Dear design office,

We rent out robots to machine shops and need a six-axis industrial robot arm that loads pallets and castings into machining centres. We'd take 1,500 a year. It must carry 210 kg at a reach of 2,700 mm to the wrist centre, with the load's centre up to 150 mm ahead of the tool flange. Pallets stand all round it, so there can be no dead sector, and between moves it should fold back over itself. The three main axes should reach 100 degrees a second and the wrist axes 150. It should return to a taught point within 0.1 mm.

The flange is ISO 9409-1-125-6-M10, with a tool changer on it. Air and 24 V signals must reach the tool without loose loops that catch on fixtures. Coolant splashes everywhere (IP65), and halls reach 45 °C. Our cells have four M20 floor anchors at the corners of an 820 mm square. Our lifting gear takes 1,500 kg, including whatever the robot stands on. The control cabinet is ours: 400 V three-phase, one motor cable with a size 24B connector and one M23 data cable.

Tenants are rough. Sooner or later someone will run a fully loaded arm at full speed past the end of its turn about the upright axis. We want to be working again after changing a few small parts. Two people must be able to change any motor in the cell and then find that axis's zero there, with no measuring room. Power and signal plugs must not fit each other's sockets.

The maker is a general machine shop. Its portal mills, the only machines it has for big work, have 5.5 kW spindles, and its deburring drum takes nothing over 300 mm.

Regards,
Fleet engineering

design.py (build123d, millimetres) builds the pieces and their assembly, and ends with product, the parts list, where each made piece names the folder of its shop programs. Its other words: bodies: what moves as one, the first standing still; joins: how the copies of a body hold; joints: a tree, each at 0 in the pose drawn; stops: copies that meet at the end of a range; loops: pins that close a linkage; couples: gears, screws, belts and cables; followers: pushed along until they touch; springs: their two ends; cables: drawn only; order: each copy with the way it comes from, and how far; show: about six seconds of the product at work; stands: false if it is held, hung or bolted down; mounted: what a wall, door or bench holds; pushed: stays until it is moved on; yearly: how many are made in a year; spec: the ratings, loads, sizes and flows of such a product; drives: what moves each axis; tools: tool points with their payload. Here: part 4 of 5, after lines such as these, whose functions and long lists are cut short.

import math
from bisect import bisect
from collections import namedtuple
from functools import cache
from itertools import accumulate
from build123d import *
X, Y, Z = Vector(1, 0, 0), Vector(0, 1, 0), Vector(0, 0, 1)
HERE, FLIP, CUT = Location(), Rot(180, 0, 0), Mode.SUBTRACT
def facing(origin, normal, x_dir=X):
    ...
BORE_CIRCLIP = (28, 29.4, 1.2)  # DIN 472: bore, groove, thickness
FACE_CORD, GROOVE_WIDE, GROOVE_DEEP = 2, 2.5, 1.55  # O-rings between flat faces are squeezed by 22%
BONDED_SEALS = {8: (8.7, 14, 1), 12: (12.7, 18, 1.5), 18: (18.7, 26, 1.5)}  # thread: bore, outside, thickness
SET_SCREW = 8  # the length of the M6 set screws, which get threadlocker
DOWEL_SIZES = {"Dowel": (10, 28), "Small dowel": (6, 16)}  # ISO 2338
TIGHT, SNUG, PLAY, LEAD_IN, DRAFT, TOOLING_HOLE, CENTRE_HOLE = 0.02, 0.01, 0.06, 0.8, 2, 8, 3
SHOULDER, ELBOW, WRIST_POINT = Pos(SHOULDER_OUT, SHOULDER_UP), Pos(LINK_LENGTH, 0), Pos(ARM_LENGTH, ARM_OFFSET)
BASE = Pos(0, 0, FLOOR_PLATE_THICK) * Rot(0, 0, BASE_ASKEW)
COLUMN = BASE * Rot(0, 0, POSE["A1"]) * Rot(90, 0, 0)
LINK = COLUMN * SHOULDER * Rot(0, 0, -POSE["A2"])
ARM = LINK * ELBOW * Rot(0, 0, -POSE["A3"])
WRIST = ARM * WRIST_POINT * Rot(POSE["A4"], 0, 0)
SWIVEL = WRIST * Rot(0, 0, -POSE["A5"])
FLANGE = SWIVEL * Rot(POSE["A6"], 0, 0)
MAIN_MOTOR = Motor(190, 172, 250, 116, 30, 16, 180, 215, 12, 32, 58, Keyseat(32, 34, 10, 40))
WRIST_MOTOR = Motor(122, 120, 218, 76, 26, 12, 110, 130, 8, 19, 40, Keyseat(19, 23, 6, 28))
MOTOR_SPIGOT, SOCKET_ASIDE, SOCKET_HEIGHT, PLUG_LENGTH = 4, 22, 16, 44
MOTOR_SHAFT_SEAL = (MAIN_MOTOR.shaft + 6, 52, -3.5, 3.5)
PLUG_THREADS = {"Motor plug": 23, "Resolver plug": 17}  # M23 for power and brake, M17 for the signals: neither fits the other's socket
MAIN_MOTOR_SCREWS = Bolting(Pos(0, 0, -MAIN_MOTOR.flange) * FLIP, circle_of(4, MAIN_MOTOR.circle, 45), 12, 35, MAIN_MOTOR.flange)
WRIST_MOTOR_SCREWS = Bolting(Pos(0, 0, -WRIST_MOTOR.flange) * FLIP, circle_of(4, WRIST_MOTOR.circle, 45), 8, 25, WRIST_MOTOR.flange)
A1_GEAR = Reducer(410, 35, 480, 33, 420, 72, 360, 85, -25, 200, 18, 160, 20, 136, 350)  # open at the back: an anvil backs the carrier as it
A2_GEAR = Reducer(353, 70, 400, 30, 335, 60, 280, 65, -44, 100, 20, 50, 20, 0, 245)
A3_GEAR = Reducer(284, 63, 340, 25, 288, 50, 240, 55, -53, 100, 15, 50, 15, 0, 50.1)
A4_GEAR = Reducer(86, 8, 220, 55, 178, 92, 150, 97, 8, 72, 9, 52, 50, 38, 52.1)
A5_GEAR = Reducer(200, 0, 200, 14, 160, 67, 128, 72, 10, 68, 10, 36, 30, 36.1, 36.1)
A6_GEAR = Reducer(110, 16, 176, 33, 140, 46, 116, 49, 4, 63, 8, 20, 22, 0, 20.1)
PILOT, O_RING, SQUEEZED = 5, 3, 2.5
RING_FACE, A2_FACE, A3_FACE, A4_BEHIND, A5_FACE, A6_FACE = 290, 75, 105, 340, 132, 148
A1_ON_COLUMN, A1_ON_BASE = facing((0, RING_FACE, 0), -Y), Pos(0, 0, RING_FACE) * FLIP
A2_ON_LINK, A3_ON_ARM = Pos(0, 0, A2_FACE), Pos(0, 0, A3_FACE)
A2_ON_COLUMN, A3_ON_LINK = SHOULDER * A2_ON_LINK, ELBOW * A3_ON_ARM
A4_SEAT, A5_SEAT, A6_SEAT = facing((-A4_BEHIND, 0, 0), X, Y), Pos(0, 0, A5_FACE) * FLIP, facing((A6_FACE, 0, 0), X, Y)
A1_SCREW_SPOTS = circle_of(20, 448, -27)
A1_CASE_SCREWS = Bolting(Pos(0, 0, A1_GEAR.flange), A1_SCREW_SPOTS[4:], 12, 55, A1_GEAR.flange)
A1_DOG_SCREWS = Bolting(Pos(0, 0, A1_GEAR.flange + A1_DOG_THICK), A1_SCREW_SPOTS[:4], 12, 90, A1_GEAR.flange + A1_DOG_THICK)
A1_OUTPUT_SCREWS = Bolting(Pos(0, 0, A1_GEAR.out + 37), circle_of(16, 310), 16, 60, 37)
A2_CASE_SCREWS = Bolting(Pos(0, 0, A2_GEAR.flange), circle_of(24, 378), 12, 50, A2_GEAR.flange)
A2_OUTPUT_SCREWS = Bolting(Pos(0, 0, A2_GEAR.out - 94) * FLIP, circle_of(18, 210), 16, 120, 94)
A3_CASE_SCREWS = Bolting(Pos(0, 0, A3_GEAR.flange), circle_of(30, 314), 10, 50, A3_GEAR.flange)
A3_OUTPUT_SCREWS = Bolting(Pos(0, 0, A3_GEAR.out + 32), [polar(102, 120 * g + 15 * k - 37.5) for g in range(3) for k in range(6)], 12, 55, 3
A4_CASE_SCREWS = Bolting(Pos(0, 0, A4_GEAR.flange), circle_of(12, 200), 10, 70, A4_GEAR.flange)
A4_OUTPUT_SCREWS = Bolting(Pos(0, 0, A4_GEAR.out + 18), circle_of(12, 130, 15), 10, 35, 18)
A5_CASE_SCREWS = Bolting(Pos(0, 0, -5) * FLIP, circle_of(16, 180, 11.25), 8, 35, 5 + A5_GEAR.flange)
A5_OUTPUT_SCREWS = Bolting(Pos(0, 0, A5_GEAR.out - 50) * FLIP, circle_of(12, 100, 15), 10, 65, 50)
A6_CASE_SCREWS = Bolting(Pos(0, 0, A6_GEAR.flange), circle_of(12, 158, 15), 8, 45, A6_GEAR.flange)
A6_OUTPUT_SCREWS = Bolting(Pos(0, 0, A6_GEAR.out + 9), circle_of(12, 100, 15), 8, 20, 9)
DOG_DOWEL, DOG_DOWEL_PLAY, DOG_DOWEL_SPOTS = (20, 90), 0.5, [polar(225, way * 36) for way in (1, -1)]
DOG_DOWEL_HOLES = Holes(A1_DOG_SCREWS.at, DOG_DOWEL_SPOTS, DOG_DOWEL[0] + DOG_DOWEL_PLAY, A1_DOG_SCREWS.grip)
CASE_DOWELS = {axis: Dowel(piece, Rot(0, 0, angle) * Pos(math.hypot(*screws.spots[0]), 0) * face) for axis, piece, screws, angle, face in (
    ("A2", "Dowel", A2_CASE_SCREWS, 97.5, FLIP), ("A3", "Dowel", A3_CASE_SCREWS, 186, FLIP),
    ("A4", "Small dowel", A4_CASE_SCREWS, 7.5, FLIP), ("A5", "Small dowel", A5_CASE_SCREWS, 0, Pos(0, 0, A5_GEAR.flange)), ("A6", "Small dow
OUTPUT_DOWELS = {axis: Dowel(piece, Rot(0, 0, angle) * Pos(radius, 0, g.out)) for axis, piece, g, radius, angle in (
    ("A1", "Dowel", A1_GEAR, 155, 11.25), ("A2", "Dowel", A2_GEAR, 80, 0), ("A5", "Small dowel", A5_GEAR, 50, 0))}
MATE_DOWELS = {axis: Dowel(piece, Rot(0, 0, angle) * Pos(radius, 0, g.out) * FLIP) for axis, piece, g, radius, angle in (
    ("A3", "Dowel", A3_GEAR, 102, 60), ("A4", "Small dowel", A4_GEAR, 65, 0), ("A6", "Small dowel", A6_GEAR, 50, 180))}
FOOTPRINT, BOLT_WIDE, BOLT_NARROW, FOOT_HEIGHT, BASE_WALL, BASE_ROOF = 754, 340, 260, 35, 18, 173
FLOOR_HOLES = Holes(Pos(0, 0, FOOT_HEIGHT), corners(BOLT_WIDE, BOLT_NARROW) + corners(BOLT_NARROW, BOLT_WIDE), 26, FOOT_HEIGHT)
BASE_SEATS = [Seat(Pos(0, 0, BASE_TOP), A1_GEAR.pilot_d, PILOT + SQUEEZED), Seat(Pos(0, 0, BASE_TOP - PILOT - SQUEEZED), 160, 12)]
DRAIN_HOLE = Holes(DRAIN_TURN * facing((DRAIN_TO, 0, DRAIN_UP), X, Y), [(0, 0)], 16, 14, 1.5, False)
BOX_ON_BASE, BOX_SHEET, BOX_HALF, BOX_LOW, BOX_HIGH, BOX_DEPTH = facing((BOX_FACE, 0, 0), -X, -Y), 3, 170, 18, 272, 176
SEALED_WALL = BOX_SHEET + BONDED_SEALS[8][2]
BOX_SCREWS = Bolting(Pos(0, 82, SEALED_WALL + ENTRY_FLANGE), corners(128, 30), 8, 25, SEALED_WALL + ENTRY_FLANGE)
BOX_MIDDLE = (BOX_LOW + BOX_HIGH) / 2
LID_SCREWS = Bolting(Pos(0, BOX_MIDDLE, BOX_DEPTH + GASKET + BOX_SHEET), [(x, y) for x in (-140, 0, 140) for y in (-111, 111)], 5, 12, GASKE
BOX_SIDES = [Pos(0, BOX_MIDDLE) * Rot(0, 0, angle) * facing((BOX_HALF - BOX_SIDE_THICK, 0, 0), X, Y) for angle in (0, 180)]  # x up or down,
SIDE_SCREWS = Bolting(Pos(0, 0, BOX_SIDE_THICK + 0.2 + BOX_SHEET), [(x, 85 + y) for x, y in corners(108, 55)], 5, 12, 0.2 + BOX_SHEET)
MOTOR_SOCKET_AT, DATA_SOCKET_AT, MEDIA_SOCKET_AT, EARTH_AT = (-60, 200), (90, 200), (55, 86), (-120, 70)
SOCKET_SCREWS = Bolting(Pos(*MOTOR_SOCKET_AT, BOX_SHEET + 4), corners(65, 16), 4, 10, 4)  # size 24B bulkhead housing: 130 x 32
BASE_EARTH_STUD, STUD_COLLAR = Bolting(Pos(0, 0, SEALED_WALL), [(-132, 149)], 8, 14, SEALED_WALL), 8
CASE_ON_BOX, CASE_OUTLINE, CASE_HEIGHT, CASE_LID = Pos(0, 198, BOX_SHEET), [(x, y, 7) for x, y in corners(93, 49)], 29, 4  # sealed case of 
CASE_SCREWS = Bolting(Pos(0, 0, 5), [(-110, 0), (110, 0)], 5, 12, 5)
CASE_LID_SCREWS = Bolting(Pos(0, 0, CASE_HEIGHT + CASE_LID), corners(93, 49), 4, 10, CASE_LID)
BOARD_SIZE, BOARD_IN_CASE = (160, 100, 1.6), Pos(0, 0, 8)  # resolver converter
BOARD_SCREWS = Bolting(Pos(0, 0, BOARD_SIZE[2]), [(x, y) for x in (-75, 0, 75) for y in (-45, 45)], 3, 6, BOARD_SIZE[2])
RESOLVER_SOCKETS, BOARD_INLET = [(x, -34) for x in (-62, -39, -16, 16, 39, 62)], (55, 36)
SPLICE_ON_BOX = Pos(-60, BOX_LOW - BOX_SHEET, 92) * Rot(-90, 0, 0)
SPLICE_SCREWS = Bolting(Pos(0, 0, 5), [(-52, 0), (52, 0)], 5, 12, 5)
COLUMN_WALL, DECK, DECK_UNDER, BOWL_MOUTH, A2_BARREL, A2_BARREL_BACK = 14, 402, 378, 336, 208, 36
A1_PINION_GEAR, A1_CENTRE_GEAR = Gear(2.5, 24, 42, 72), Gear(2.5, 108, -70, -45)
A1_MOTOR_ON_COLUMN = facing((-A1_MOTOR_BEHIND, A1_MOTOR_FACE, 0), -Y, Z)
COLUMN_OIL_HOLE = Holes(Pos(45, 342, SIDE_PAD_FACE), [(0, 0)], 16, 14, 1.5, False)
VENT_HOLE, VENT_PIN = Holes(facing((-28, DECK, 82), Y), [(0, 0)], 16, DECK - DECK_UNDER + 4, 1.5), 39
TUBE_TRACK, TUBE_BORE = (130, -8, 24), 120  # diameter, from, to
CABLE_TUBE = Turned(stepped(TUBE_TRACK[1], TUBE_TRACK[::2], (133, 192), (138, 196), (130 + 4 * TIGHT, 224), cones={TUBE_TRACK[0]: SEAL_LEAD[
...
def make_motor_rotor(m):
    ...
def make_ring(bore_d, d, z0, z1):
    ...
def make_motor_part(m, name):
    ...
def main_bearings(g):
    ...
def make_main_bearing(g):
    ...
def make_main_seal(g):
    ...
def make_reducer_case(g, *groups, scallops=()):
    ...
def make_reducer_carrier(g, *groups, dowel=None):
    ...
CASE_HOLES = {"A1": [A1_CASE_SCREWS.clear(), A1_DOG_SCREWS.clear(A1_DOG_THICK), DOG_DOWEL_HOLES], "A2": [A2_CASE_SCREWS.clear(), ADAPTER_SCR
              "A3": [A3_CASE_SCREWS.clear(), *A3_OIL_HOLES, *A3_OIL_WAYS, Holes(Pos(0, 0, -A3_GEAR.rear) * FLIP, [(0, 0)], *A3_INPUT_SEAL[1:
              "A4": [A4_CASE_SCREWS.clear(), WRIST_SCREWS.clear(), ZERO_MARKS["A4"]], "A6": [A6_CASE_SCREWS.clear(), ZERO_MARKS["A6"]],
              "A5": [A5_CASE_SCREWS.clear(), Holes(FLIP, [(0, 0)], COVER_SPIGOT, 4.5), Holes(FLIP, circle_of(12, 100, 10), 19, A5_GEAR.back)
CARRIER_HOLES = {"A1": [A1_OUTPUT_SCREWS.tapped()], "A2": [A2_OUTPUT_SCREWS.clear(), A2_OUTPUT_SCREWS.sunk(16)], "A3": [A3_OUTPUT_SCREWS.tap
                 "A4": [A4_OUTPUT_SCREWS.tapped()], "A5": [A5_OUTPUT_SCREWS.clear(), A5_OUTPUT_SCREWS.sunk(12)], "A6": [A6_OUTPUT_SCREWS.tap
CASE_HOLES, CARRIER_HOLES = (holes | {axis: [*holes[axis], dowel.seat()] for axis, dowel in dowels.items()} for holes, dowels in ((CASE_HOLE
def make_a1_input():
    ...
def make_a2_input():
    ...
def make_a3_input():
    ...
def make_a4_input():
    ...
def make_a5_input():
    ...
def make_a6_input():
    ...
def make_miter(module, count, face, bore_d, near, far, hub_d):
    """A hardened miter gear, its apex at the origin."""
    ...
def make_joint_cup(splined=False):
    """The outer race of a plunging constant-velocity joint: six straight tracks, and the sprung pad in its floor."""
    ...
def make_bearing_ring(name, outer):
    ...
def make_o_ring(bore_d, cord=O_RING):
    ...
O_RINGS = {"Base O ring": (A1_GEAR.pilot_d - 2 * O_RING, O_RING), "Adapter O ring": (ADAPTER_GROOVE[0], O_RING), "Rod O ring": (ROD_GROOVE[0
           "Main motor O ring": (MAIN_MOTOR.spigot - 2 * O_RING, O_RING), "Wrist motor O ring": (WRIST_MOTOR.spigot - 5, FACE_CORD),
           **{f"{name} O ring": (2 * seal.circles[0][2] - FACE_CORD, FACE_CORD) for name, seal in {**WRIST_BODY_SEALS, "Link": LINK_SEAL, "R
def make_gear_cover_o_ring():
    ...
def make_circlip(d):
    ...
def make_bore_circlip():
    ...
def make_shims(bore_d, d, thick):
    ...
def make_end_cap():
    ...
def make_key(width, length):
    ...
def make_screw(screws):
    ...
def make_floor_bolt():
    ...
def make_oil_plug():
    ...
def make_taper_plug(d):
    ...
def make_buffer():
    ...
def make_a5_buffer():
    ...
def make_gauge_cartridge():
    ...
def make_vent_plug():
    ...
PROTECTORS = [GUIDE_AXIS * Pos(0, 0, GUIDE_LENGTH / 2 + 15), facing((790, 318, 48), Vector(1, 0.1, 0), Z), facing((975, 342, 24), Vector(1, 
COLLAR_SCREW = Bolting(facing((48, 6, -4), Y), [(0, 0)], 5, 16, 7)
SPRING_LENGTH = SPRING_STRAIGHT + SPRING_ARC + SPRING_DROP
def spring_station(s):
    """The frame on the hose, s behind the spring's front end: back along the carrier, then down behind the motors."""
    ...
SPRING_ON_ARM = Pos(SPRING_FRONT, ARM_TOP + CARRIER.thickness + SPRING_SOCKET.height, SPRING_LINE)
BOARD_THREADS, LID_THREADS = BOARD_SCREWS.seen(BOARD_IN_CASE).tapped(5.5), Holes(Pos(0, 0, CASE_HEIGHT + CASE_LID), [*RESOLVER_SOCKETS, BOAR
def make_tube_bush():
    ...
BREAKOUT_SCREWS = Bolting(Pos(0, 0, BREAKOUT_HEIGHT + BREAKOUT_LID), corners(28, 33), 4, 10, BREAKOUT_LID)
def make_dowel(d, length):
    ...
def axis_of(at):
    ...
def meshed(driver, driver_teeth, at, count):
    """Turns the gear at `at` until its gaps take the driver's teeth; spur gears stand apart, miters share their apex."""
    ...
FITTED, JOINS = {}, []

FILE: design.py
def fit(piece, body, *places, join=None, how="press"):
    """Sets copies of a piece on a body and gives their names; join names the copy that they are pressed into or onto."""
    first = len(FITTED.setdefault(piece, []))
    FITTED[piece] += [(body, at) for at in places]
    names = [f"{piece}-{first + k + 1}" for k in range(len(places))]
    JOINS.extend([name, join[0], how] for name in names if join)
    return names


def place_of(name):
    piece, _, number = name.rpartition("-")
    return FITTED[piece][int(number) - 1][1]


def put(names, way=Z, travel=60):
    """A step of the assembly: the copies come in along this way of the first one's frame."""
    at = place_of(names[0])
    return {"put": names, "from": (at * Pos(way)).position - at.position, "travel": travel}


def singly(step):
    """The same step, one copy after the other."""
    return [{**step, "put": [name]} for name in step["put"]]


def together(name, steps, way, travel, *last, **more):
    """A group that is built aside and then brought in; `last` are the final moves onto its seat, reversed."""
    return [{"group": name, "steps": steps}, {"put": ["@" + name], **({"path": [*last, way * travel]} if last else {"from": way, "travel": travel}), **more}]


SCREWS = {}


def screw_in(piece, screws, body, frame):
    SCREWS[piece] = screws
    return put(fit(piece, body, *screws.places(frame)), Z, screws.length + 5)


def key_in(seat, body, shaft):
    return put(fit(f"Key {seat.width}x{seat.length}", body, place_of(shaft[0]) * key_place(seat), join=shaft), X, 12)


def clip_on(d, body, hub_face, shaft):
    """A circlip in its groove; the frame's z points away from the hub."""
    return put(fit(f"Circlip {d}", body, hub_face, join=shaft, how="snap"), Z, 15)


def lay_in(name, seal, body, frame):
    return put(fit(f"{name} O ring", body, frame * seal.at * Pos(0, 0, -GROOVE_DEEP / 2)), Z, 10)


def dowel_in(dowel, body, frame, piece):
    return put(fit(dowel.piece, body, frame * dowel.at * Pos(0, 0, -DOWEL_SIZES[dowel.piece][1] / 2), join=[piece]), Z, 20)


def lock(body, tip):
    return put(fit("Set screw", body, tip * Pos(0, 0, SET_SCREW)), Z, 35)


def seal_in(piece, size, body, *ports):
    """A fitting screwed down on its bonded seal."""
    return [put(fit(f"Bonded seal M{size}", body, *ports), Z, 10), put(fit(piece, body, *[at * Pos(0, 0, BONDED_SEALS[size][2]) for at in ports]), Z, 30)]


def clinch_in(screws, frame, sheet):
    holes = screws.clinched(BOX_SHEET)
    return singly(put(fit(f"Clinch nut M{screws.size}", "base", *[frame * holes.at * Pos(x, y, -BOX_SHEET) * FLIP for x, y in holes.spots], join=sheet), Z, 10))


def bearing(name, at, turning, shaft, fixed, housing):
    return fit(f"Bearing {name} inner", turning, at, join=shaft) + fit(f"Bearing {name} outer", fixed, at, join=housing)


def motor(size, m, at, body, rotor_at, rotor_body):
    """The copies of one servo motor; the housing comes first and the rotor last."""
    parts = [name for part in ("housing", "stator", "brake", "resolver") for name in fit(f"{size} motor {part}", body, at)]
    parts += fit("Main motor lip seal", body, at) if m is MAIN_MOTOR else []
    return parts + fit(f"{size} motor bearing", body, *[at * b for b in motor_bearings(m)]) + fit(f"{size} motor rotor", rotor_body, rotor_at)


def motor_seal(size, at, body):
    """The O-ring that the motor's spigot presses onto the floor of its seat."""
    cord = O_RINGS[f"{size} motor O ring"][1]
    return put(fit(f"{size} motor O ring", body, at * Pos(0, 0, MOTOR_SPIGOT - 0.5 + (cord - O_RING + SQUEEZED) / 2)), -Z, 400)


def reducer(axis, g, case_body, case_at, carrier_body, carrier_at, input_body, input_at):
    """The steps that make one reducer ready: the unit, the O-ring on its spigot, and its dowels."""
    parts = (fit(f"{axis} reducer case", case_body, case_at) + fit(f"{axis} main bearing", case_body, *[case_at * b for b in main_bearings(g)])
             + fit(f"{axis} lip seal", case_body, case_at) + fit(f"{axis} reducer carrier", carrier_body, carrier_at) + fit(f"{axis} reducer input", input_body, input_at))
    parts += fit("A3 input seal", case_body, case_at * Pos(0, 0, -g.rear)) if axis == "A3" else []
    ring = [put(fit(f"{axis} O ring", case_body, case_at * Pos(0, 0, -4)), -Z, g.rear + 60)] if g.rear else []
    dowel = [dowel_in(CASE_DOWELS[axis], case_body, case_at, f"{axis} reducer case-1")] if axis in CASE_DOWELS else []
    dowel += [dowel_in(OUTPUT_DOWELS[axis], carrier_body, carrier_at, f"{axis} reducer carrier-1")] if axis in OUTPUT_DOWELS else []
    return [{"put": parts}, *ring, *dowel]


def buffers(piece, screws, body, seats):
    return [step for at in seats for step in (put(fit(piece, body, at), Z, 20), screw_in(f"{piece} screw", screws, body, at))]


def cartridge(axis, body, frame):
    return put(fit("Gauge cartridge", body, frame * CARTRIDGE_HOLES[axis].at), Z, CARTRIDGE_LENGTH + 3)


def lay_out_a1_stop():
    at, thick = BASE * STOP_ON_BASE, TRAILING_STOP.thickness
    pin = fit("Stop pin", "base", at)
    return [put(fit("Trailing stop", "trailing stop", at * Pos(0, 0, -thick / 2)), -X),
            put(fit("A1 buffer", "base", *[at * end * Pos(0, 0, thick / 2 + STOP_TRAVEL) for end in (HERE, FLIP)], join=pin), -X),
            put(fit("Crush sleeve", "base", *[at * end * Pos(0, 0, thick / 2 + STOP_TRAVEL + A1_BUFFER[1]) for end in (HERE, FLIP)]), -X, 80),
            put(pin, Z, 2 * STOP_HALF + 20), *[lock("base", BASE * at) for at in STOP_LOCKS]]


def lay_out_a1():
    """Base, column and the A1 drive."""
    seat, motor_at, tube_at = COLUMN * A1_ON_COLUMN, COLUMN * A1_MOTOR_ON_COLUMN, COLUMN * Pos(0, DECK_UNDER - 196, 0) * UPRIGHT
    base, column = fit("Base", "base", BASE), fit("Column", "column", COLUMN)
    rotor_at = meshed(seat, A1_CENTRE_GEAR.teeth, motor_at, A1_PINION_GEAR.teeth)
    servo = motor("Main", MAIN_MOTOR, motor_at, "column", rotor_at, "A1 rotor")
    return [
        {"put": fit("Floor plate", "base", HERE)},
        *together("pedestal", [
            {"put": column}, put(fit("Cable tube", "column", tube_at, join=column), -Z, 140),
            *[put(fit("Tube bush", "column", tube_at * end, join=["Cable tube-1"], how="glue"), Z, 20) for end in (Pos(0, 0, TUBE_TRACK[1]) * FLIP, Pos(0, 0, CABLE_TUBE.outside[-1][1]))],
            put(fit("Dog dowel", "column", *[seat * DOG_DOWEL_HOLES.at * Pos(x, y, -DOG_DOWEL[1]) for x, y in DOG_DOWEL_SPOTS], join=column), Z, 40),
            *together("A1 reducer", reducer("A1", A1_GEAR, "column", seat, "base", BASE * A1_ON_BASE, "A1 input", seat), -Z, 220),
            screw_in("A1 case screw", A1_CASE_SCREWS, "column", seat),
            put(fit("A1 dog", "column", seat * A1_CASE_SCREWS.at)), screw_in("A1 dog screw", A1_DOG_SCREWS, "column", seat),
            *together("base frame", [{"put": base}, put(fit("Tube seal", "base", BASE * BASE_SEATS[1].at * Pos(0, 0, -12), join=base)),
                                     put(fit("Base O ring", "base", BASE * BASE_SEATS[1].at * Pos(0, 0, SQUEEZED / 2)))], -Z, 80),
            screw_in("A1 output screw", A1_OUTPUT_SCREWS, "base", BASE * A1_ON_BASE)], Z, 100),
        *singly(put(fit("Floor washer", "base", *[BASE * Pos(x, y, FOOT_HEIGHT) for x, y in FLOOR_HOLES.spots]))),
        *singly(put(fit("Floor bolt", "base", *[BASE * Pos(x, y, FOOT_HEIGHT + 4) for x, y in FLOOR_HOLES.spots]), Z, 80)),
        *lay_out_a1_stop(), cartridge("A1", "base", BASE), put(fit("Taper plug", "base", BASE * DRAIN_HOLE.at), Z, 20), put(fit("Vent plug", "column", COLUMN * VENT_HOLE.at)),
        motor_seal("Main", motor_at, "column"),
        *together("A1 motor", [{"put": servo}, put(fit("A1 pinion", "A1 rotor", rotor_at), Z, 70),
                               put(fit("Pinion washer", "A1 rotor", rotor_at * Pos(0, 0, A1_PINION_STEP))), screw_in("Pinion screw", A1_PINION_SCREW, "A1 rotor", rotor_at)], Z, 450),
        screw_in("Main motor screw", MAIN_MOTOR_SCREWS, "column", motor_at)]


def lay_out_a2():
    """Link arm and the A2 drive."""
    seat = COLUMN * A2_ON_COLUMN
    adapter = seat * ADAPTER_ON_GEAR
    steps = together("A2 reducer", reducer("A2", A2_GEAR, "column", seat, "link arm", LINK * A2_ON_LINK, "A2 rotor", seat * Rot(0, 0, 90)), axis_of(seat), 200)
    servo = motor("Main", MAIN_MOTOR, adapter, "column", adapter, "A2 rotor")
    return [*steps, screw_in("A2 case screw", A2_CASE_SCREWS, "column", seat),
            *buffers("Buffer", BUFFER_SCREW, "column", A2_STOP.buffers(COLUMN * SHOULDER)),
            *together("link", [{"put": fit("Link arm", "link arm", LINK)}, dowel_in(MATE_DOWELS["A3"], "link arm", LINK * A3_ON_LINK, "Link arm-1"),
                               lay_in("Link", LINK_SEAL, "link arm", LINK), cartridge("A2", "link arm", LINK), cartridge("A3", "link arm", LINK)], axis_of(LINK), 150),
            screw_in("A2 output screw", A2_OUTPUT_SCREWS, "link arm", LINK * A2_ON_LINK),
            *together("adapter", [{"put": fit("Motor adapter", "column", adapter)},
                                  put(fit("Adapter O ring", "column", adapter * Pos(0, 0, sum(ADAPTER_GROOVE[1:]) / 2)))], -axis_of(seat), 300),
            screw_in("Adapter screw", ADAPTER_SCREWS, "column", adapter),
            put(fit("Oil plug", "column", *[adapter * ADAPTER_OIL_HOLES.at * Pos(*spot) for spot in ADAPTER_OIL_HOLES.spots])),
            motor_seal("Main", adapter, "column"), put(servo, -Z, 330), screw_in("Main motor screw", MAIN_MOTOR_SCREWS, "column", adapter)]

def lay_out_a3():
    """Arm and the A3 reducer."""
    seat, arm = ARM * A3_ON_ARM, fit("Arm", "arm", ARM)
    return [
        *together("elbow", [{"put": arm}, *together("A3 reducer", reducer("A3", A3_GEAR, "arm", seat, "link arm", LINK * A3_ON_LINK, "A3 rotor", seat), axis_of(seat), 120),
                            screw_in("A3 case screw", A3_CASE_SCREWS, "arm", seat),
                            *[put(fit("A3 oil plug", "arm", seat * hole.at), Z, 15) for hole in A3_OIL_HOLES],
                            *buffers("Buffer", BUFFER_SCREW, "arm", A3_STOP.buffers(ARM))], -axis_of(seat), 100),
        screw_in("A3 output screw", A3_OUTPUT_SCREWS, "link arm", LINK * A3_ON_LINK)]


def lay_out_a3_motor():
    """The A3 motor, whose shaft passes between those of the wrist."""
    motor_at, shaft = ARM * A3_MOTOR_ON_ARM, fit("A3 input shaft", "A3 rotor", ARM * Pos(0, 0, A3_SHAFT_FROM))
    servo = motor("Main", MAIN_MOTOR, motor_at, "arm", ARM * Pos(0, 0, A3_MOTOR_FACE), "A3 rotor")
    sleeve = fit("A3 sleeve", "A3 rotor", ARM * Pos(0, 0, A3_MOTOR_FACE + MOTOR_SPIGOT), join=shaft)
    JOINS.append([servo[-1], sleeve[0], "press"])
    return [
        motor_seal("Main", motor_at, "arm"),
        *together("A3 motor", [{"put": shaft}, *[key_in(key, "A3 rotor", shaft) for key in A3_SHAFT_KEYS], put(sleeve, -Z), put(servo, -Z, 80)], -axis_of(motor_at), 280),
        screw_in("Main motor screw", MAIN_MOTOR_SCREWS, "arm", motor_at)]


INPUT_SEAT, CONCENTRIC = ARM * WRIST_POINT * A4_SEAT, WRIST * facing((0, 0, 0), X, Z)
A5_MITER = meshed(CONCENTRIC * FLIP, BIG_MITER[1], WRIST, BIG_MITER[1])
REAR_CROSS = meshed(CONCENTRIC * FLIP, MIDDLE_MITER[1], WRIST * FLIP, MIDDLE_MITER[1])
FRONT_CROSS = meshed(REAR_CROSS, SIDE_WHEEL.teeth, SWIVEL * Pos(SIDE_SPAN, 0) * FLIP, SIDE_PINION.teeth)
A6_MITER = meshed(FRONT_CROSS, SMALL_MITER[1], SWIVEL * Pos(SIDE_SPAN, 0) * AHEAD, SMALL_MITER[1])
WHEELS = CONCENTRIC * Pos(0, 0, -A4_BEHIND)
PINIONS = {axis: meshed(WHEELS, WHEEL.teeth, INPUT_SEAT * Pos(*spot), PINION.teeth) for axis, spot in zip(WRIST_INPUTS, PINION_SPOTS)}


def cross_drive(body, at, miter, holder, holder_body):
    """A cross shaft with its miter and two bearings, in the trunnion or the bearing sleeve."""
    shaft = fit("Cross shaft", body, at)
    inner, outer = (bearing("6002", at * Pos(0, 0, z), body, shaft, holder_body, holder) for z in CROSS_BEARINGS)
    geared = [{"put": shaft}, key_in(CROSS_SHAFT_KEYS[0], body, shaft), put(fit(miter, body, at, join=shaft), -Z, 30)]
    return shaft, [{"put": holder}, put(inner, -Z, 20), *together(body, geared, -axis_of(at), 100), put(outer, Z, 50), key_in(CROSS_SHAFT_KEYS[1], body, shaft)]


def lay_out_wrist():
    """Wrist body, A4 reducer and input gears: built on a bench, then bolted to the arm."""
    ahead, body = axis_of(CONCENTRIC), fit("Wrist body", "wrist", WRIST)
    housing = fit("Wrist housing", "arm", INPUT_SEAT)
    plate = fit("Bearing plate", "arm", INPUT_SEAT, join=housing)
    hollow, centre = fit("Hollow shaft", "A5 wheel", CONCENTRIC), fit("Centre shaft", "A6 wheel", CONCENTRIC)
    rear, front = (bearing("6207", CONCENTRIC * Pos(0, 0, z), "A5 wheel", hollow, "wrist", body) for z in NECK_BEARINGS)
    neck = [{"put": hollow}, put(front, Z, 100), put(fit("Neck spacer", "wrist", CONCENTRIC), -Z, 300), put(rear, -Z, 200),
            put(fit("Needle bearing", "A5 wheel", CONCENTRIC * Pos(0, 0, -46), join=hollow), Z, 30),
            key_in(HOLLOW_SHAFT_KEYS[1], "A5 wheel", hollow), put(fit("Big miter", "A5 wheel", CONCENTRIC * FLIP, join=hollow), -Z, 30),
            *together("centre drive", [{"put": centre}, key_in(CENTRE_SHAFT_KEYS[1], "A6 wheel", centre),
                                       put(fit("Middle miter", "A6 wheel", CONCENTRIC * FLIP, join=centre), -Z, 30)], ahead, 440)]
    steps = [{"put": body}, dowel_in(MATE_DOWELS["A4"], "wrist", WRIST * A4_SEAT, body[0]),
             *[lay_in(name, seal, "wrist", WRIST) for name, seal in WRIST_BODY_SEALS.items()], *together("neck shafts", neck, -ahead, 260),
             put(fit("Neck shims", "wrist", CONCENTRIC * Pos(0, 0, NECK_BACK + PILOT)), -Z, 220),
             *together("A4 reducer", reducer("A4", A4_GEAR, "arm", INPUT_SEAT, "wrist", WRIST * A4_SEAT, "A4 wheel", WHEELS), -ahead, 220),
             *singly(screw_in("A4 output screw", A4_OUTPUT_SCREWS, "wrist", WRIST * A4_SEAT)), put(housing, -Z, 120),
             *singly(screw_in("A4 case screw", A4_CASE_SCREWS, "arm", INPUT_SEAT))]
    tails = []
    for axis, shaft, key in (("A4", ["A4 reducer input-1"], None), ("A5", hollow, HOLLOW_SHAFT_KEYS[0]), ("A6", centre, CENTRE_SHAFT_KEYS[0])):
        at, turning = PINIONS[axis], f"{axis} pinion"
        pinion = fit(turning, turning, at)
        steps += [key_in(key, f"{axis} wheel", shaft)] if key else []
        _, plane, seat = WRIST_INPUTS[axis]
        steps += [put(fit(f"{axis} wheel", f"{axis} wheel", WHEELS * Pos(0, 0, plane), join=shaft), -Z, 90), clip_on(seat, f"{axis} wheel", WHEELS * Pos(0, 0, plane) * FLIP, shaft),
                  *together(turning, [{"put": pinion}, put(bearing("6002", at * Pos(0, 0, CHAMBER_FRONT), turning, pinion, "arm", housing), Z, 20)], -ahead, 110)]
        tails += [put(bearing("6004", at * Pos(0, 0, CHAMBER_BACK - 12), turning, pinion, "arm", None), -Z, 70)]
    behind, before = (put(fit("Centre shims", "arm", INPUT_SEAT * Pos(0, 0, z)), Z, 20) for z in (CENTRE_FLOOR, CENTRE_BEARING[1]))
    wall = [{"put": plate}, behind, put(bearing("6001", INPUT_SEAT * Pos(0, 0, CENTRE_BEARING[0]), "A6 wheel", centre, "arm", None), Z, 20), before,
            clip_on(BORE_CIRCLIP[0], "arm", INPUT_SEAT * Pos(0, 0, CENTRE_CLIP), plate)]
    steps += [*tails, put(fit("Plate dowel", "arm", INPUT_SEAT * PLATE_DOWEL_AT * Pos(0, 0, PLATE_BACK), join=housing), -Z, 110), *together("rear wall", wall, -ahead, 80),
              clip_on(12, "A6 wheel", WHEELS * Pos(0, 0, CENTRE_BEARING[0]) * FLIP, centre), put(fit("End cap", "arm", INPUT_SEAT * Pos(0, 0, PLATE_BACK), join=plate), -Z, 15),
              put(fit("Oil plug", "arm", *[INPUT_SEAT * PLATE_OIL_HOLES.at * Pos(*spot) for spot in PLATE_OIL_HOLES.spots])),
              *[put(fit("Taper plug", "arm", INPUT_SEAT * hole.at), Z, 15) for hole in HOUSING_OIL_HOLES], dowel_in(HOUSING_DOWEL, "arm", INPUT_SEAT, housing[0])]
    # A fitting sleeve takes each seal's lip over the spline.
    steps += [put(fit("Pinion seal", "arm", at * Pos(0, 0, PLATE_BACK), join=plate), -Z) for at in PINIONS.values()]
    return [*together("in-line wrist", steps, ahead, 150), *singly(screw_in("Wrist screw", WRIST_SCREWS, "arm", INPUT_SEAT))]


def lay_out_swivel():
    """Swivel frame, the A5 and A6 drives, and the flange."""
    left, frame = axis_of(REAR_CROSS), fit("Swivel frame", "swivel", SWIVEL)
    trunnion, sleeve = fit("Trunnion", "wrist", WRIST * FLIP), fit("Bearing sleeve", "swivel", FRONT_CROSS, join=frame)
    first, rear_drive = cross_drive("rear cross shaft", REAR_CROSS, "Middle miter", trunnion, "wrist")
    second, front_drive = cross_drive("front cross shaft", FRONT_CROSS, "Small miter", sleeve, "swivel")
    a5 = reducer("A5", A5_GEAR, "swivel", SWIVEL * A5_SEAT, "wrist", WRIST * A5_SEAT, "A5 input", A5_MITER * A5_SEAT)
    a6 = reducer("A6", A6_GEAR, "swivel", SWIVEL * A6_SEAT, "flange", FLANGE * A6_SEAT, "A6 input", A6_MITER * Pos(0, 0, A6_FACE - SIDE_SPAN))
    cheek, cover, lid = SWIVEL * FLIP, SWIVEL * COVER_ON_SWIVEL, SWIVEL * Pos(0, 0, A5_FACE)
    return [
        *together("fork", [{"put": frame}, put(fit("Taper plug", "swivel", *[SWIVEL * SWIVEL_DRAINS.at * Pos(*spot) for spot in SWIVEL_DRAINS.spots])),
                           *buffers("A5 buffer", A5_BUFFER_SCREW, "swivel", [SWIVEL * at for at in A5_BUFFERS])], axis_of(A6_MITER), 220),
        *together("A5 reducer", [*a5, put(fit("Big miter", "A5 input", A5_MITER, join=["A5 reducer input-1"]), -Z, 30)], -left, 120),
        screw_in("A5 output screw", A5_OUTPUT_SCREWS, "wrist", WRIST * A5_SEAT),
        *together("right cover", [{"put": fit("Reducer cover", "swivel", lid)}, lay_in("Reducer cover", REDUCER_COVER_SEAL, "swivel", lid)], -left, 60),
        screw_in("A5 case screw", A5_CASE_SCREWS, "swivel", SWIVEL * A5_SEAT),
        put(fit("Trunnion seal", "swivel", cheek * Pos(0, 0, CHEEK_FLOOR - 20), join=frame)),
        *together("rear cross drive", rear_drive, left, 120), screw_in("Trunnion screw", TRUNNION_SCREWS, "wrist", WRIST * FLIP),
        put(bearing("61816", cheek * Pos(0, 0, CHEEK_FLOOR - 10), "wrist", trunnion, "swivel", frame)),
        *together("front cross drive", front_drive, left, 120),
        put(fit("Side wheel", "rear cross shaft", REAR_CROSS * Pos(0, 0, CHEEK_FLOOR), join=first)),
        put(fit("Side pinion", "front cross shaft", FRONT_CROSS * Pos(0, 0, CHEEK_FLOOR), join=second)),
        *[clip_on(15, body, at * Pos(0, 0, CROSS_GROOVE[1]), shaft) for body, at, shaft in (("rear cross shaft", REAR_CROSS, first), ("front cross shaft", FRONT_CROSS, second))],
        *together("left cover", [{"put": fit("Gear cover", "swivel", cover)}, lay_in("Gear cover", GEAR_COVER_SEAL, "swivel", cover)], left, 60),
        screw_in("Cover screw", COVER_SCREWS, "swivel", cover),
        put(fit("Oil plug", "swivel", cover * COVER_OIL_HOLE.at)), put(fit("Oil plug", "swivel", lid * REDUCER_OIL_HOLE.at)), cartridge("A5", "wrist", WRIST),
        *together("A6 reducer", [*a6, put(fit("Small miter", "A6 input", A6_MITER, join=["A6 reducer input-1"]), -Z, 30)], axis_of(A6_MITER), 80),
        screw_in("A6 case screw", A6_CASE_SCREWS, "swivel", SWIVEL * A6_SEAT),
        *together("tool flange", [{"put": fit("Tool flange", "flange", FLANGE * TOOL_FACE)}, dowel_in(MATE_DOWELS["A6"], "flange", FLANGE * A6_SEAT, "Tool flange-1"),
                                  put(fit("Dowel", "flange", TOOL * Pos(*TOOL_DOWEL.spots[0], -12), join=["Tool flange-1"]))], axis_of(TOOL), 60),
        screw_in("A6 output screw", A6_OUTPUT_SCREWS, "flange", FLANGE * A6_SEAT)]


def drive_line(axis):
    """The frames of a wrist motor's rotor, of its drive shaft, which runs aslant, and of the cups at the motor and at the pinion."""
    pinion = Plane(PINIONS[axis])
    rotor = facing((ARM * WRIST_MOTOR_ON_ARM[axis]).position, pinion.z_dir, pinion.x_dir)
    cups = rotor * Pos(0, 0, MOTOR_SPIGOT), PINIONS[axis] * Pos(0, 0, pinion_tail(axis) + CUP_BORE) * FLIP
    back, front = ((cup * Pos(0, 0, CUP_BALL)).position for cup in cups)
    way = (front - back).normalized()
    return rotor, facing((back + front) / 2 - way * DRIVE_SHAFT_LENGTH / 2, way, pinion.x_dir - (pinion.z_dir + way) * (way.dot(pinion.x_dir) / (1 + way.dot(pinion.z_dir)))), cups


def lay_out_drive_shafts():
    """The three shafts go in through the arm's open nose, each with its joints, and the guide goes over their front cups."""
    steps, guide_at = [], ARM * GUIDE_ON_ARM
    for axis in WRIST_INPUTS:
        (_, shaft_at, cups), body = drive_line(axis), f"{axis} shaft"
        shaft = fit("Drive shaft", body, shaft_at)
        line = [{"put": shaft}]
        for name, at, cup_at, cup_body in zip(("Joint", "Front joint"), (shaft_at, shaft_at * Pos(0, 0, DRIVE_SHAFT_LENGTH) * FLIP), cups, (f"{axis} rotor", f"{axis} pinion")):
            end, centre = fit("Shaft end", body, at, join=shaft, how="weld"), at * Pos(0, 0, -BALL_HUB)
            joint = fit(f"{name} ball", body, centre, join=end) + fit(f"{name} boot", body, centre) + fit(f"{name} cup", cup_body, cup_at)
            line += [put(end, -Z), key_in(SHAFT_END_KEY, body, end), put(joint, -Z)]
        steps += together(body, line, axis_of(guide_at), 200, axis_of(guide_at) * 22, axis_of(shaft_at) * (DRIVE_SHAFT_LENGTH + 2 * BALL_HUB))
    return [*steps, put(fit("Shaft guide", "arm", guide_at)), lock("arm", guide_at * GUIDE_LOCK)]


def lay_out_wrist_motor(axis):
    motor_at = ARM * WRIST_MOTOR_ON_ARM[axis]
    servo = motor("Wrist", WRIST_MOTOR, motor_at, "arm", drive_line(axis)[0], f"{axis} rotor")
    return [motor_seal("Wrist", motor_at, "arm"), put(servo, -Z, 100), screw_in("Wrist motor screw", WRIST_MOTOR_SCREWS, "arm", motor_at)]


BALANCER_FROM, BALANCER_TO = (COLUMN * Pos(*REAR_PIVOT, BALANCER_PLANE)).position, (LINK * Pos(0, BALANCER_CRANK, BALANCER_PLANE)).position
BALANCER_LENGTH, BALANCER_WAY = (BALANCER_TO - BALANCER_FROM).length, (BALANCER_TO - BALANCER_FROM).normalized()
CYLINDER = facing(BALANCER_FROM, BALANCER_WAY, axis_of(COLUMN))
BELLOWS_FROM = HEAD_FROM + HEAD_LENGTH + GLAND_SCREWS.grip
BELLOWS_LENGTH = BALANCER_LENGTH - EYE_NECK - CUFF_LENGTH - BELLOWS_FROM


def lay_out_balancer():
    head_at, rod_at = CYLINDER * Pos(0, 0, HEAD_FROM), CYLINDER * Pos(0, 0, BALANCER_LENGTH - EYE_NECK - ROD_LENGTH)
    gland_at = head_at * Pos(0, 0, HEAD_LENGTH)
    eyes = [facing(BALANCER_FROM, axis_of(COLUMN), BALANCER_WAY), facing(BALANCER_TO, axis_of(COLUMN), -BALANCER_WAY)]
    head, piston = fit("Cylinder head", "cylinder", head_at), fit("Piston", "rod", rod_at)
    rear_eye, front_eye = fit("Eye", "cylinder", eyes[0]), fit("Eye", "rod", eyes[1])
    rear_pin, front_pin = fit("Pivot pin", "column", COLUMN * REAR_PIN), fit("Pivot pin", "link arm", LINK * FRONT_PIN)
    middle = Pos(0, 0, -EYE_BEARING[2] / 2)
    steps = [
        {"put": head}, put(fit("Cylinder barrel", "cylinder", CYLINDER, join=head, how="weld"), -Z),
        *together("plunger", [{"put": fit("Piston rod", "rod", rod_at)}, put(fit("Rod O ring", "rod", rod_at * Pos(0, 0, sum(ROD_GROOVE[1:]) / 2)), -Z), put(piston, -Z),
                              lock("rod", rod_at * PISTON_LOCK), put(fit("Piston seal", "rod", rod_at * Pos(0, 0, PISTON_GROOVE[1])), -Z)], -BALANCER_WAY, 500),
        put(fit("Rod seal", "cylinder", gland_at * Pos(0, 0, -20)), Z, 190), put(fit("Gland", "cylinder", gland_at), Z, 190), screw_in("Gland screw", GLAND_SCREWS, "cylinder", gland_at),
        put(fit("Rod wiper", "cylinder", gland_at * Pos(0, 0, GLAND_NOSE - WIPER[1]), join=["Gland-1"]), Z, 160),
        put(fit("Bellows", "cylinder", CYLINDER * Pos(0, 0, BELLOWS_FROM), join=["Gland-1"]) + fit("Bellows clip", "cylinder", CYLINDER * Pos(0, 0, BELLOWS_FROM + 1))
            + fit("Bellows cuff", "rod", rod_at, join=["Piston rod-1"]) + fit("Cuff clip", "rod", rod_at * Pos(0, 0, ROD_LENGTH - CUFF_LENGTH / 2)), Z, 160),
        put(fit("Barrel nut", "cylinder", CYLINDER * Pos(0, 0, CAP_END)), -Z), put(fit("Cylinder cap", "cylinder", CYLINDER), -Z),
        put(fit("Breather", "cylinder", CYLINDER * BREATHER_PORT.at), Z, 10),
        put(rear_eye, -X), lock("cylinder", eyes[0] * EYE_LOCK), put(front_eye, -X), lock("rod", eyes[1] * EYE_LOCK),
        *seal_in("Accumulator", 18, "cylinder", *[head_at * ACCUMULATOR_PORTS.at * Pos(*spot) for spot in ACCUMULATOR_PORTS.spots]),
        *[step for fitting, port in GALLERY_PORTS.items() for step in seal_in(fitting, 12, "cylinder", head_at * port.at)],
        put(bearing("SL045008", eyes[0] * middle, "column", None, "cylinder", rear_eye)), put(bearing("SL045008", eyes[1] * middle, "link arm", None, "rod", front_eye))]
    swung = {"at": BALANCER_TO, "axis": axis_of(COLUMN), "angle": -10}
    return [*together("counterbalance", steps, -axis_of(CYLINDER * Rot(swung["angle"], 0, 0)), 110, turn=swung),
            put(rear_pin, Z, 120), screw_in("Pin screw", PIN_SCREWS, "column", COLUMN * REAR_PIN),
            put(fit("Shim pack", "link arm", *[eyes[1] * Pos(0, 0, z) for z in (EYE_BEARING[2] / 2, -CLEVIS_GAP / 2)]), Y, 80),
            put(front_pin, Z, 120), screw_in("Pin screw", PIN_SCREWS, "link arm", LINK * FRONT_PIN)]


BOX = BASE * BOX_ON_BASE
CASE, PANEL = BOX * CASE_ON_BOX, BOX * PANEL_ON_BOX
PANEL_FACE = PANEL * Pos(0, 0, BOX_SHEET)
MOTORS = {"A1": ("column", COLUMN * A1_MOTOR_ON_COLUMN, MAIN_MOTOR), "A2": ("column", COLUMN * A2_ON_COLUMN * ADAPTER_ON_GEAR, MAIN_MOTOR),
          "A3": ("arm", ARM * A3_MOTOR_ON_ARM, MAIN_MOTOR), **{axis: ("arm", ARM * at, WRIST_MOTOR) for axis, at in WRIST_MOTOR_ON_ARM.items()}}
BREAKOUT = ARM * DUCT_SEATS[DUCT_LEFT][0].at


def lay_out_electrics():
    box, panel = fit("Junction box", "base", BOX), fit("Connector panel", "base", PANEL)
    out = axis_of(BOX)
    sockets = {kind: [CASE * LID_THREADS.at * Pos(*spot) for spot in spots] for kind, spots in (("Case", RESOLVER_SOCKETS), ("Inlet", [BOARD_INLET]))}
    over_lip, under_seal = {"path": [Z * 45, out * 160]}, BOX * Pos(0, 0, BOX_SHEET - SEALED_WALL)
    converter = [{"put": fit("Board case", "base", CASE)}, put(fit("Resolver board", "base", CASE * BOARD_IN_CASE)), screw_in("Board screw", BOARD_SCREWS, "base", CASE * BOARD_IN_CASE),
                 *together("lid", [{"put": fit("Case lid", "base", CASE)},
                                   *[put(fit(f"{kind} socket", "base", *[at * Pos(0, 0, -CASE_LID) * FLIP for at in sockets[kind]]), Z, 20) for kind in sockets]], out, 30),
                 screw_in("Socket screw", CASE_LID_SCREWS, "base", CASE), *[put(fit(f"{kind} plug", "base", *[at * Pos(0, 0, 1) for at in sockets[kind]]), Z, 15) for kind in sockets]]
    return [*together("junction", [{"put": box}, *[step for screws in BOX_NUTS for step in clinch_in(screws, BOX, box)],
                                   *[put(fit("Box side", "base", BOX * side, join=box, how="weld"), Z, 20) for side in BOX_SIDES],
                                   {"put": fit("Entry frame", "base", BOX) + fit("Entry seal", "base", BOX), "path": [out * 20, Z * 40, out * 180]},
                                   {"put": fit("Harness splice", "base", BOX * SPLICE_ON_BOX), **over_lip},
                                   *singly({"put": screw_in("Foot screw", SPLICE_SCREWS, "base", BOX * SPLICE_ON_BOX)["put"], **over_lip}),
                                   *together("converter", converter, out, 160, out * 30, Z * -15), *singly(screw_in("Foot screw", CASE_SCREWS, "base", CASE))], out, 60),
            put(fit("Bonded seal M8", "base", *BOX_SCREWS.places(under_seal)), Z, 10), *singly(screw_in("Box screw", BOX_SCREWS, "base", BOX)),
            *seal_in("Earth stud", 8, "base", *BASE_EARTH_STUD.places(under_seal)), put(fit("Earth nut", "base", *BASE_EARTH_STUD.places(BOX * Pos(0, 0, STUD_COLLAR))), Z, 20),
            screw_in("Earth screw", LINK_EARTH_SCREW, "link arm", LINK),
            *together("panel", [{"put": panel}, *clinch_in(SOCKET_SCREWS, PANEL, panel),
                                put(fit("Motor socket", "base", PANEL_FACE * Pos(*MOTOR_SOCKET_AT))), screw_in("Socket screw", SOCKET_SCREWS, "base", PANEL),
                                put(fit("Data socket", "base", PANEL_FACE * Pos(*DATA_SOCKET_AT))), put(fit("Socket nut", "base", PANEL * Pos(*DATA_SOCKET_AT) * FLIP)),
                                put(fit("Media bulkhead", "base", PANEL_FACE * Pos(*MEDIA_SOCKET_AT))), put(fit("Bulkhead nut", "base", PANEL * Pos(*MEDIA_SOCKET_AT) * FLIP)),
                                *seal_in("Earth bolt", 8, "base", PANEL * Pos(*EARTH_AT) * FLIP), put(fit("Earth nut", "base", PANEL_FACE * Pos(*EARTH_AT))),
                                put(fit("Panel gasket", "base", BOX * Pos(0, BOX_MIDDLE, BOX_DEPTH), join=panel, how="glue"), -Z, 190)], out, 200),
            screw_in("Panel screw", LID_SCREWS, "base", BOX), *[screw_in("Panel screw", SIDE_SCREWS, "base", BOX * side) for side in BOX_SIDES],
            put(fit("Taper plug", "column", COLUMN * COLUMN_OIL_HOLE.at), Z, 30),
            put(fit("Harness breakout", "arm", BREAKOUT), Z, 30), put(fit("Breakout lid", "arm", BREAKOUT), Z, 20), screw_in("Socket screw", BREAKOUT_SCREWS, "arm", BREAKOUT),
            put(fit("Harness collar", "arm", ARM * DUCT_SEATS[DUCT_RIGHT][0].at), Z, 30),
            *[put(fit("Hose collar", "arm", ARM * seats[1].at), Z, 30) for seats in DUCT_SEATS.values()],
            *[put(fit("Set screw", "arm", ARM * hole.at), Z, 10) for hole in DUCT_SCREWS],
            *[{"put": fit(piece, body, at * socket), "path": [axis_of(at * socket) * 14, axis_of(at) * -300]}
              for body, at, m in MOTORS.values() for piece, socket in zip(PLUG_THREADS, motor_sockets(m))]]


TAIL, SIDE, STRAP, TOP, TOOL = COLUMN * TAIL_PLATE_AT, COLUMN * SIDE_BRACKET_AT, LINK * LINK_BRACKET_AT, ARM * DECK_AT, FLANGE * TOOL_FACE

CLAMPS = {"left": ("Hose clamp", HOSE_CLAMP, "column", TAIL * TAIL_CLAMPS[0]), "tail": ("Hose clamp", HOSE_CLAMP, "column", TAIL * TAIL_CLAMPS[1]),
          "right": ("Hose clamp", HOSE_CLAMP, "column", SIDE * SIDE_CLAMPS[0]), "shoulder": ("Hose clamp", HOSE_CLAMP, "link arm", LINK * SHOULDER_CLAMP),
          "guide": ("Guide ring", GUIDE_RING, "link arm", STRAP * GUIDE_ON_BRACKET), "spring": ("Spring socket", SPRING_SOCKET, "arm", TOP * SPRING_CLAMP),
          "front": ("Hose guide", HOSE_GUIDE, "arm", TOP * FRONT_CLAMP), "tool": ("Hose clamp", HOSE_CLAMP, "flange", TOOL * HOLDER_ON_TOOL * CLAMP_ON_HOLDER),
          "under tail": ("Harness clamp", HARNESS_CLAMP, "column", TAIL * TAIL_CLAMPS[2]), "inner right": ("Harness clamp", HARNESS_CLAMP, "column", SIDE * SIDE_CLAMPS[1]),
          "elbow": ("Harness holder", HARNESS_CLAMP, "link arm", LINK * ELBOW_CLAMP)}
SPRING_AT = ARM * SPRING_ON_ARM


def lay_out_dress_pack():
    steps = [put(fit("Tail plate", "column", TAIL), -Z, 20), screw_in("Tail plate screw", TAIL_PLATE_SCREWS, "column", TAIL),
             put(fit("Side bracket", "column", SIDE)), screw_in("Side bracket screw", SIDE_BRACKET_SCREWS, "column", SIDE),
             put(fit("Link bracket", "link arm", STRAP)), screw_in("Bracket screw", LINK_BRACKET_SCREWS, "link arm", STRAP),
             put(fit("Hose carrier", "arm", TOP)), screw_in("Deck screw", CARRIER_SCREWS, "arm", TOP),
             put(fit("Front plate", "arm", TOP)), screw_in("Deck screw", FRONT_PLATE_SCREWS, "arm", TOP),
             put(fit("Flange clamp", "flange", TOOL, join=["Tool flange-1"], how="clamp")), screw_in("Flange clamp screw", FLANGE_CLAMP_SCREW, "flange", TOOL),
             put(fit("Hose holder", "flange", TOOL * HOLDER_ON_TOOL)), screw_in("Long clamp screw", HOLDER_SCREWS, "flange", TOOL * HOLDER_ON_TOOL),
             put(fit("Tool changer", "flange", TOOL)), screw_in("Tool screw", TOOL_SCREWS, "flange", TOOL)]
    for name, (piece, _, body, at) in CLAMPS.items():
        screws = ("Long clamp screw", LONG_CLAMP_SCREWS) if name in ("shoulder", "elbow") else ("Clamp screw", GUIDE_SCREWS if name == "front" else CLAMP_SCREWS)
        steps += [put(fit(piece, body, at), Z, 10), *singly(screw_in(*screws, body, at))]
    spring, collar_at = fit("Return spring", "arm", SPRING_AT, join=["Spring socket-1"], how="clamp"), SPRING_AT * spring_station(SPRING_LENGTH)
    collar = fit("Spring collar", "arm", collar_at, join=spring, how="clamp")
    hose = fit("Hose length", "arm", ARM, join=collar, how="clamp")
    return steps + [put(spring, -X, 30), put(collar, Z, 40), {"put": hose, "in_place": "threaded"}, screw_in("Collar screw", COLLAR_SCREW, "arm", collar_at),
                    *[{"put": fit("Protector", "arm", ARM * at, join=hose, how="clamp"), "along": hose[0]} for at in PROTECTORS]]


ORDER = [*lay_out_a1(), *lay_out_a2(), *lay_out_a3(), *lay_out_drive_shafts(), *[step for axis in WRIST_INPUTS for step in lay_out_wrist_motor(axis)],
         *lay_out_wrist(), *lay_out_swivel(), *lay_out_a3_motor(), *lay_out_balancer(), *lay_out_electrics(), *lay_out_dress_pack()]


def copies(piece, shape):
    return [at * shape for _, at in FITTED[piece]]


if __name__ == "__main__":
    assembly = Compound(children=[
        *copies("Base", make_base()),  # Base
        *copies("Column", make_column()),  # Column
        *copies("Main motor housing", make_motor_housing(MAIN_MOTOR)),  # Main motor housing
        *copies("Main motor stator", make_motor_part(MAIN_MOTOR, "stator")),  # Main motor stator
        *copies("Main motor brake", make_motor_part(MAIN_MOTOR, "brake")),  # Main motor brake
        *copies("Main motor resolver", make_motor_part(MAIN_MOTOR, "resolver")),  # Main motor resolver
        *copies("Main motor bearing", make_motor_part(MAIN_MOTOR, "bearing")),  # Main motor bearing
        *copies("Main motor lip seal", make_ring(*MOTOR_SHAFT_SEAL)),  # Main motor lip seal
        *copies("Main motor rotor", make_motor_rotor(MAIN_MOTOR)),  # Main motor rotor
        *copies("Floor plate", make_floor_plate()),  # Floor plate
        *copies("Cable tube", make_cable_tube()),  # Cable tube
        *copies("Tube bush", make_tube_bush()),  # Tube bush
        *copies("A1 reducer case", make_reducer_case(A1_GEAR, *CASE_HOLES["A1"], scallops=A1_SCREW_SPOTS)),  # A1 reducer case
        *copies("A1 main bearing", make_main_bearing(A1_GEAR)),  # A1 main bearing
        *copies("A1 lip seal", make_main_seal(A1_GEAR)),  # A1 lip seal
        *copies("A1 reducer carrier", make_reducer_carrier(A1_GEAR, *CARRIER_HOLES["A1"])),  # A1 reducer carrier
        *copies("A1 reducer input", make_a1_input()),  # A1 reducer input
        *copies("A1 O ring", make_o_ring(A1_GEAR.rear_d - 5)),  # A1 O ring
        *copies("A1 case screw", make_screw(A1_CASE_SCREWS)),  # A1 case screw
        *copies("Tube seal", make_ring(130, 160, 0, 12)),  # Tube seal
        *copies("Base O ring", make_o_ring(*O_RINGS["Base O ring"])),  # Base O ring
        *copies("A1 output screw", make_screw(A1_OUTPUT_SCREWS)),  # A1 output screw
        *copies("Floor washer", make_ring(25, 44, 0, 4)),  # Floor washer
        *copies("Floor bolt", make_floor_bolt()),  # Floor bolt
        *copies("Main motor O ring", make_o_ring(*O_RINGS["Main motor O ring"])),  # Main motor O ring
        *copies("A1 pinion", make_a1_pinion()),  # A1 pinion
        *copies("Pinion washer", make_ring(13, 38, 0, 7)),  # Pinion washer
        *copies("Pinion screw", make_screw(A1_PINION_SCREW)),  # Pinion screw
        *copies("Main motor screw", make_screw(MAIN_MOTOR_SCREWS)),  # Main motor screw
        *copies("A2 reducer case", make_reducer_case(A2_GEAR, *CASE_HOLES["A2"])),  # A2 reducer case
        *copies("A2 main bearing", make_main_bearing(A2_GEAR)),  # A2 main bearing
        *copies("A2 lip seal", make_main_seal(A2_GEAR)),  # A2 lip seal
        *copies("A2 reducer carrier", make_reducer_carrier(A2_GEAR, *CARRIER_HOLES["A2"])),  # A2 reducer carrier
        *copies("A2 reducer input", make_a2_input()),  # A2 reducer input
        *copies("A2 O ring", make_o_ring(A2_GEAR.rear_d - 5)),  # A2 O ring
        *copies("A2 case screw", make_screw(A2_CASE_SCREWS)),  # A2 case screw
        *copies("Buffer", make_buffer()),  # Buffer
        *copies("Stop pin", make_stop_pin()),  # Stop pin
        *copies("Buffer screw", make_screw(BUFFER_SCREW)),  # Buffer screw
        *copies("A1 dog", make_a1_dog()),  # A1 dog
        *copies("A1 dog screw", make_screw(A1_DOG_SCREWS)),  # A1 dog screw
        *copies("Trailing stop", make_trailing_stop()),  # Trailing stop
        *copies("A1 buffer", make_ring(STOP_D - 1, A1_BUFFER[0], 0, A1_BUFFER[1])),  # A1 buffer
        *copies("Crush sleeve", make_crush_sleeve()),  # Crush sleeve
        *copies("Dog dowel", make_dowel(*DOG_DOWEL)),  # Dog dowel
        *copies("Vent plug", make_vent_plug()),  # Vent plug
        *copies("Gauge cartridge", make_gauge_cartridge()),  # Gauge cartridge
        *copies("A5 buffer", make_a5_buffer()),  # A5 buffer
        *copies("A5 buffer screw", make_screw(A5_BUFFER_SCREW)),  # A5 buffer screw
        *copies("Link arm", make_link_arm()),  # Link arm
        *copies("Link O ring", make_o_ring(*O_RINGS["Link O ring"])),  # Link O ring
        *copies("A2 output screw", make_screw(A2_OUTPUT_SCREWS)),  # A2 output screw
        *copies("Motor adapter", make_motor_adapter()),  # Motor adapter
        *copies("Adapter O ring", make_o_ring(*O_RINGS["Adapter O ring"])),  # Adapter O ring
        *copies("Adapter screw", make_screw(ADAPTER_SCREWS)),  # Adapter screw
        *copies("Oil plug", make_oil_plug()),  # Oil plug
        *copies("Arm", make_arm()),  # Arm
        *copies("A3 reducer case", make_reducer_case(A3_GEAR, *CASE_HOLES["A3"])),  # A3 reducer case
        *copies("A3 main bearing", make_main_bearing(A3_GEAR)),  # A3 main bearing
        *copies("A3 lip seal", make_main_seal(A3_GEAR)),  # A3 lip seal
        *copies("A3 reducer carrier", make_reducer_carrier(A3_GEAR, *CARRIER_HOLES["A3"], dowel=MATE_DOWELS["A3"])),  # A3 reducer carrier
        *copies("A3 reducer input", make_a3_input()),  # A3 reducer input
        *copies("A3 O ring", make_o_ring(A3_GEAR.rear_d - 5)),  # A3 O ring
        *copies("A3 input seal", make_ring(*A3_INPUT_SEAL)),  # A3 input seal
        *copies("A3 oil plug", make_taper_plug(12)),  # A3 oil plug
        *copies("A3 case screw", make_screw(A3_CASE_SCREWS)),  # A3 case screw
        *copies("A3 output screw", make_screw(A3_OUTPUT_SCREWS)),  # A3 output screw
        *copies("Wrist body", make_wrist_body()),  # Wrist body
        *copies("Wrist housing", make_wrist_housing()),  # Wrist housing
        *copies("Bearing plate", make_bearing_plate()),  # Bearing plate
        *copies("Plate dowel", make_dowel(*PLATE_DOWEL)),  # Plate dowel
        *copies("Hollow shaft", make_hollow_shaft()),  # Hollow shaft
        *copies("Centre shaft", make_centre_shaft()),  # Centre shaft
        *copies("Bearing 6207 inner", make_bearing_ring("6207", outer=False)),  # Bearing 6207 inner
        *copies("Bearing 6207 outer", make_bearing_ring("6207", outer=True)),  # Bearing 6207 outer
        *copies("Neck spacer", make_neck_spacer()),  # Neck spacer
        *copies("Neck shims", make_shims(*NECK_SHIMS)),  # Neck shims
        *copies("Needle bearing", make_ring(16 + PLAY, 22 + TIGHT, 0, 16)),  # Needle bearing
        *copies("Key 5x12", make_key(5, 12)),  # Key 5x12
        *copies("Big miter", make_miter(*BIG_MITER)),  # Big miter
        *copies("Middle miter", make_miter(*MIDDLE_MITER)),  # Middle miter
        *copies("Small miter", make_miter(*SMALL_MITER)),  # Small miter
        *copies("Neck O ring", make_o_ring(*O_RINGS["Neck O ring"])),  # Neck O ring
        *copies("Head O ring", make_o_ring(*O_RINGS["Head O ring"])),  # Head O ring
        *copies("Trunnion O ring", make_o_ring(*O_RINGS["Trunnion O ring"])),  # Trunnion O ring
        *copies("A4 reducer case", make_reducer_case(A4_GEAR, *CASE_HOLES["A4"])),  # A4 reducer case
        *copies("A4 main bearing", make_main_bearing(A4_GEAR)),  # A4 main bearing
        *copies("A4 lip seal", make_main_seal(A4_GEAR)),  # A4 lip seal
        *copies("A4 reducer carrier", make_reducer_carrier(A4_GEAR, *CARRIER_HOLES["A4"], dowel=MATE_DOWELS["A4"])),  # A4 reducer carrier
        *copies("A4 reducer input", make_a4_input()),  # A4 reducer input
        *copies("A4 O ring", make_o_ring(A4_GEAR.rear_d - 5)),  # A4 O ring
        *copies("A4 output screw", make_screw(A4_OUTPUT_SCREWS)),  # A4 output screw
        *copies("A4 case screw", make_screw(A4_CASE_SCREWS)),  # A4 case screw
        *copies("A4 pinion", make_a4_pinion()),  # A4 pinion
        *copies("A4 wheel", make_a4_wheel()),  # A4 wheel
        *copies("Circlip 48", make_circlip(48)),  # Circlip 48
        *copies("Bearing 6002 inner", make_bearing_ring("6002", outer=False)),  # Bearing 6002 inner
        *copies("Bearing 6002 outer", make_bearing_ring("6002", outer=True)),  # Bearing 6002 outer
        *copies("Bearing 6004 inner", make_bearing_ring("6004", outer=False)),  # Bearing 6004 inner
        *copies("Bearing 6004 outer", make_bearing_ring("6004", outer=True)),  # Bearing 6004 outer
        *copies("A5 pinion", make_a5_pinion()),  # A5 pinion
        *copies("A5 wheel", make_a5_wheel()),  # A5 wheel
        *copies("Circlip 32", make_circlip(32)),  # Circlip 32
        *copies("A6 pinion", make_a6_pinion()),  # A6 pinion
        *copies("A6 wheel", make_a6_wheel()),  # A6 wheel
        *copies("Circlip 14", make_circlip(14)),  # Circlip 14
        *copies("Bearing 6001 inner", make_bearing_ring("6001", outer=False)),  # Bearing 6001 inner
        *copies("Bearing 6001 outer", make_bearing_ring("6001", outer=True)),  # Bearing 6001 outer
        *copies("Centre shims", make_shims(20, 27.9, CENTRE_SHIM)),  # Centre shims
        *copies("Circlip 28", make_bore_circlip()),  # Circlip 28
        *copies("Circlip 12", make_circlip(12)),  # Circlip 12
        *copies("End cap", make_end_cap()),  # End cap
        *copies("Taper plug", make_taper_plug(16)),  # Taper plug
        *copies("Pinion seal", make_ring(20, 35, 0, 7)),  # Pinion seal
        *copies("Joint cup", make_joint_cup()),  # Joint cup
        *copies("Wrist screw", make_screw(WRIST_SCREWS)),  # Wrist screw
        *copies("Swivel frame", make_swivel_frame()),  # Swivel frame
        *copies("Trunnion", make_trunnion()),  # Trunnion
        *copies("Bearing sleeve", make_bearing_sleeve()),  # Bearing sleeve
        *copies("Cross shaft", make_cross_shaft()),  # Cross shaft
        *copies("A5 reducer case", make_reducer_case(A5_GEAR, *CASE_HOLES["A5"])),  # A5 reducer case
        *copies("A5 main bearing", make_main_bearing(A5_GEAR)),  # A5 main bearing
        *copies("A5 lip seal", make_main_seal(A5_GEAR)),  # A5 lip seal
        *copies("A5 reducer carrier", make_reducer_carrier(A5_GEAR, *CARRIER_HOLES["A5"])),  # A5 reducer carrier
        *copies("A5 reducer input", make_a5_input()),  # A5 reducer input
        *copies("A6 reducer case", make_reducer_case(A6_GEAR, *CASE_HOLES["A6"])),  # A6 reducer case
        *copies("A6 main bearing", make_main_bearing(A6_GEAR)),  # A6 main bearing
        *copies("A6 lip seal", make_main_seal(A6_GEAR)),  # A6 lip seal
        *copies("A6 reducer carrier", make_reducer_carrier(A6_GEAR, *CARRIER_HOLES["A6"], dowel=MATE_DOWELS["A6"])),  # A6 reducer carrier
        *copies("A6 reducer input", make_a6_input()),  # A6 reducer input
        *copies("A6 O ring", make_o_ring(A6_GEAR.rear_d - 5)),  # A6 O ring
        *copies("A5 output screw", make_screw(A5_OUTPUT_SCREWS)),  # A5 output screw
        *copies("Reducer cover", make_reducer_cover()),  # Reducer cover
        *copies("Reducer cover O ring", make_o_ring(*O_RINGS["Reducer cover O ring"])),  # Reducer cover O ring
        *copies("A5 case screw", make_screw(A5_CASE_SCREWS)),  # A5 case screw
        *copies("Trunnion seal", make_ring(80, 100, 0, 10)),  # Trunnion seal
        *copies("Trunnion screw", make_screw(TRUNNION_SCREWS)),  # Trunnion screw
        *copies("Bearing 61816 inner", make_bearing_ring("61816", outer=False)),  # Bearing 61816 inner
        *copies("Bearing 61816 outer", make_bearing_ring("61816", outer=True)),  # Bearing 61816 outer
        *copies("Side wheel", make_side_wheel()),  # Side wheel
        *copies("Side pinion", make_side_pinion()),  # Side pinion
        *copies("Circlip 15", make_circlip(15)),  # Circlip 15
        *copies("Gear cover", make_gear_cover()),  # Gear cover
        *copies("Gear cover O ring", make_gear_cover_o_ring()),  # Gear cover O ring
        *copies("Cover screw", make_screw(COVER_SCREWS)),  # Cover screw
        *copies("A6 case screw", make_screw(A6_CASE_SCREWS)),  # A6 case screw
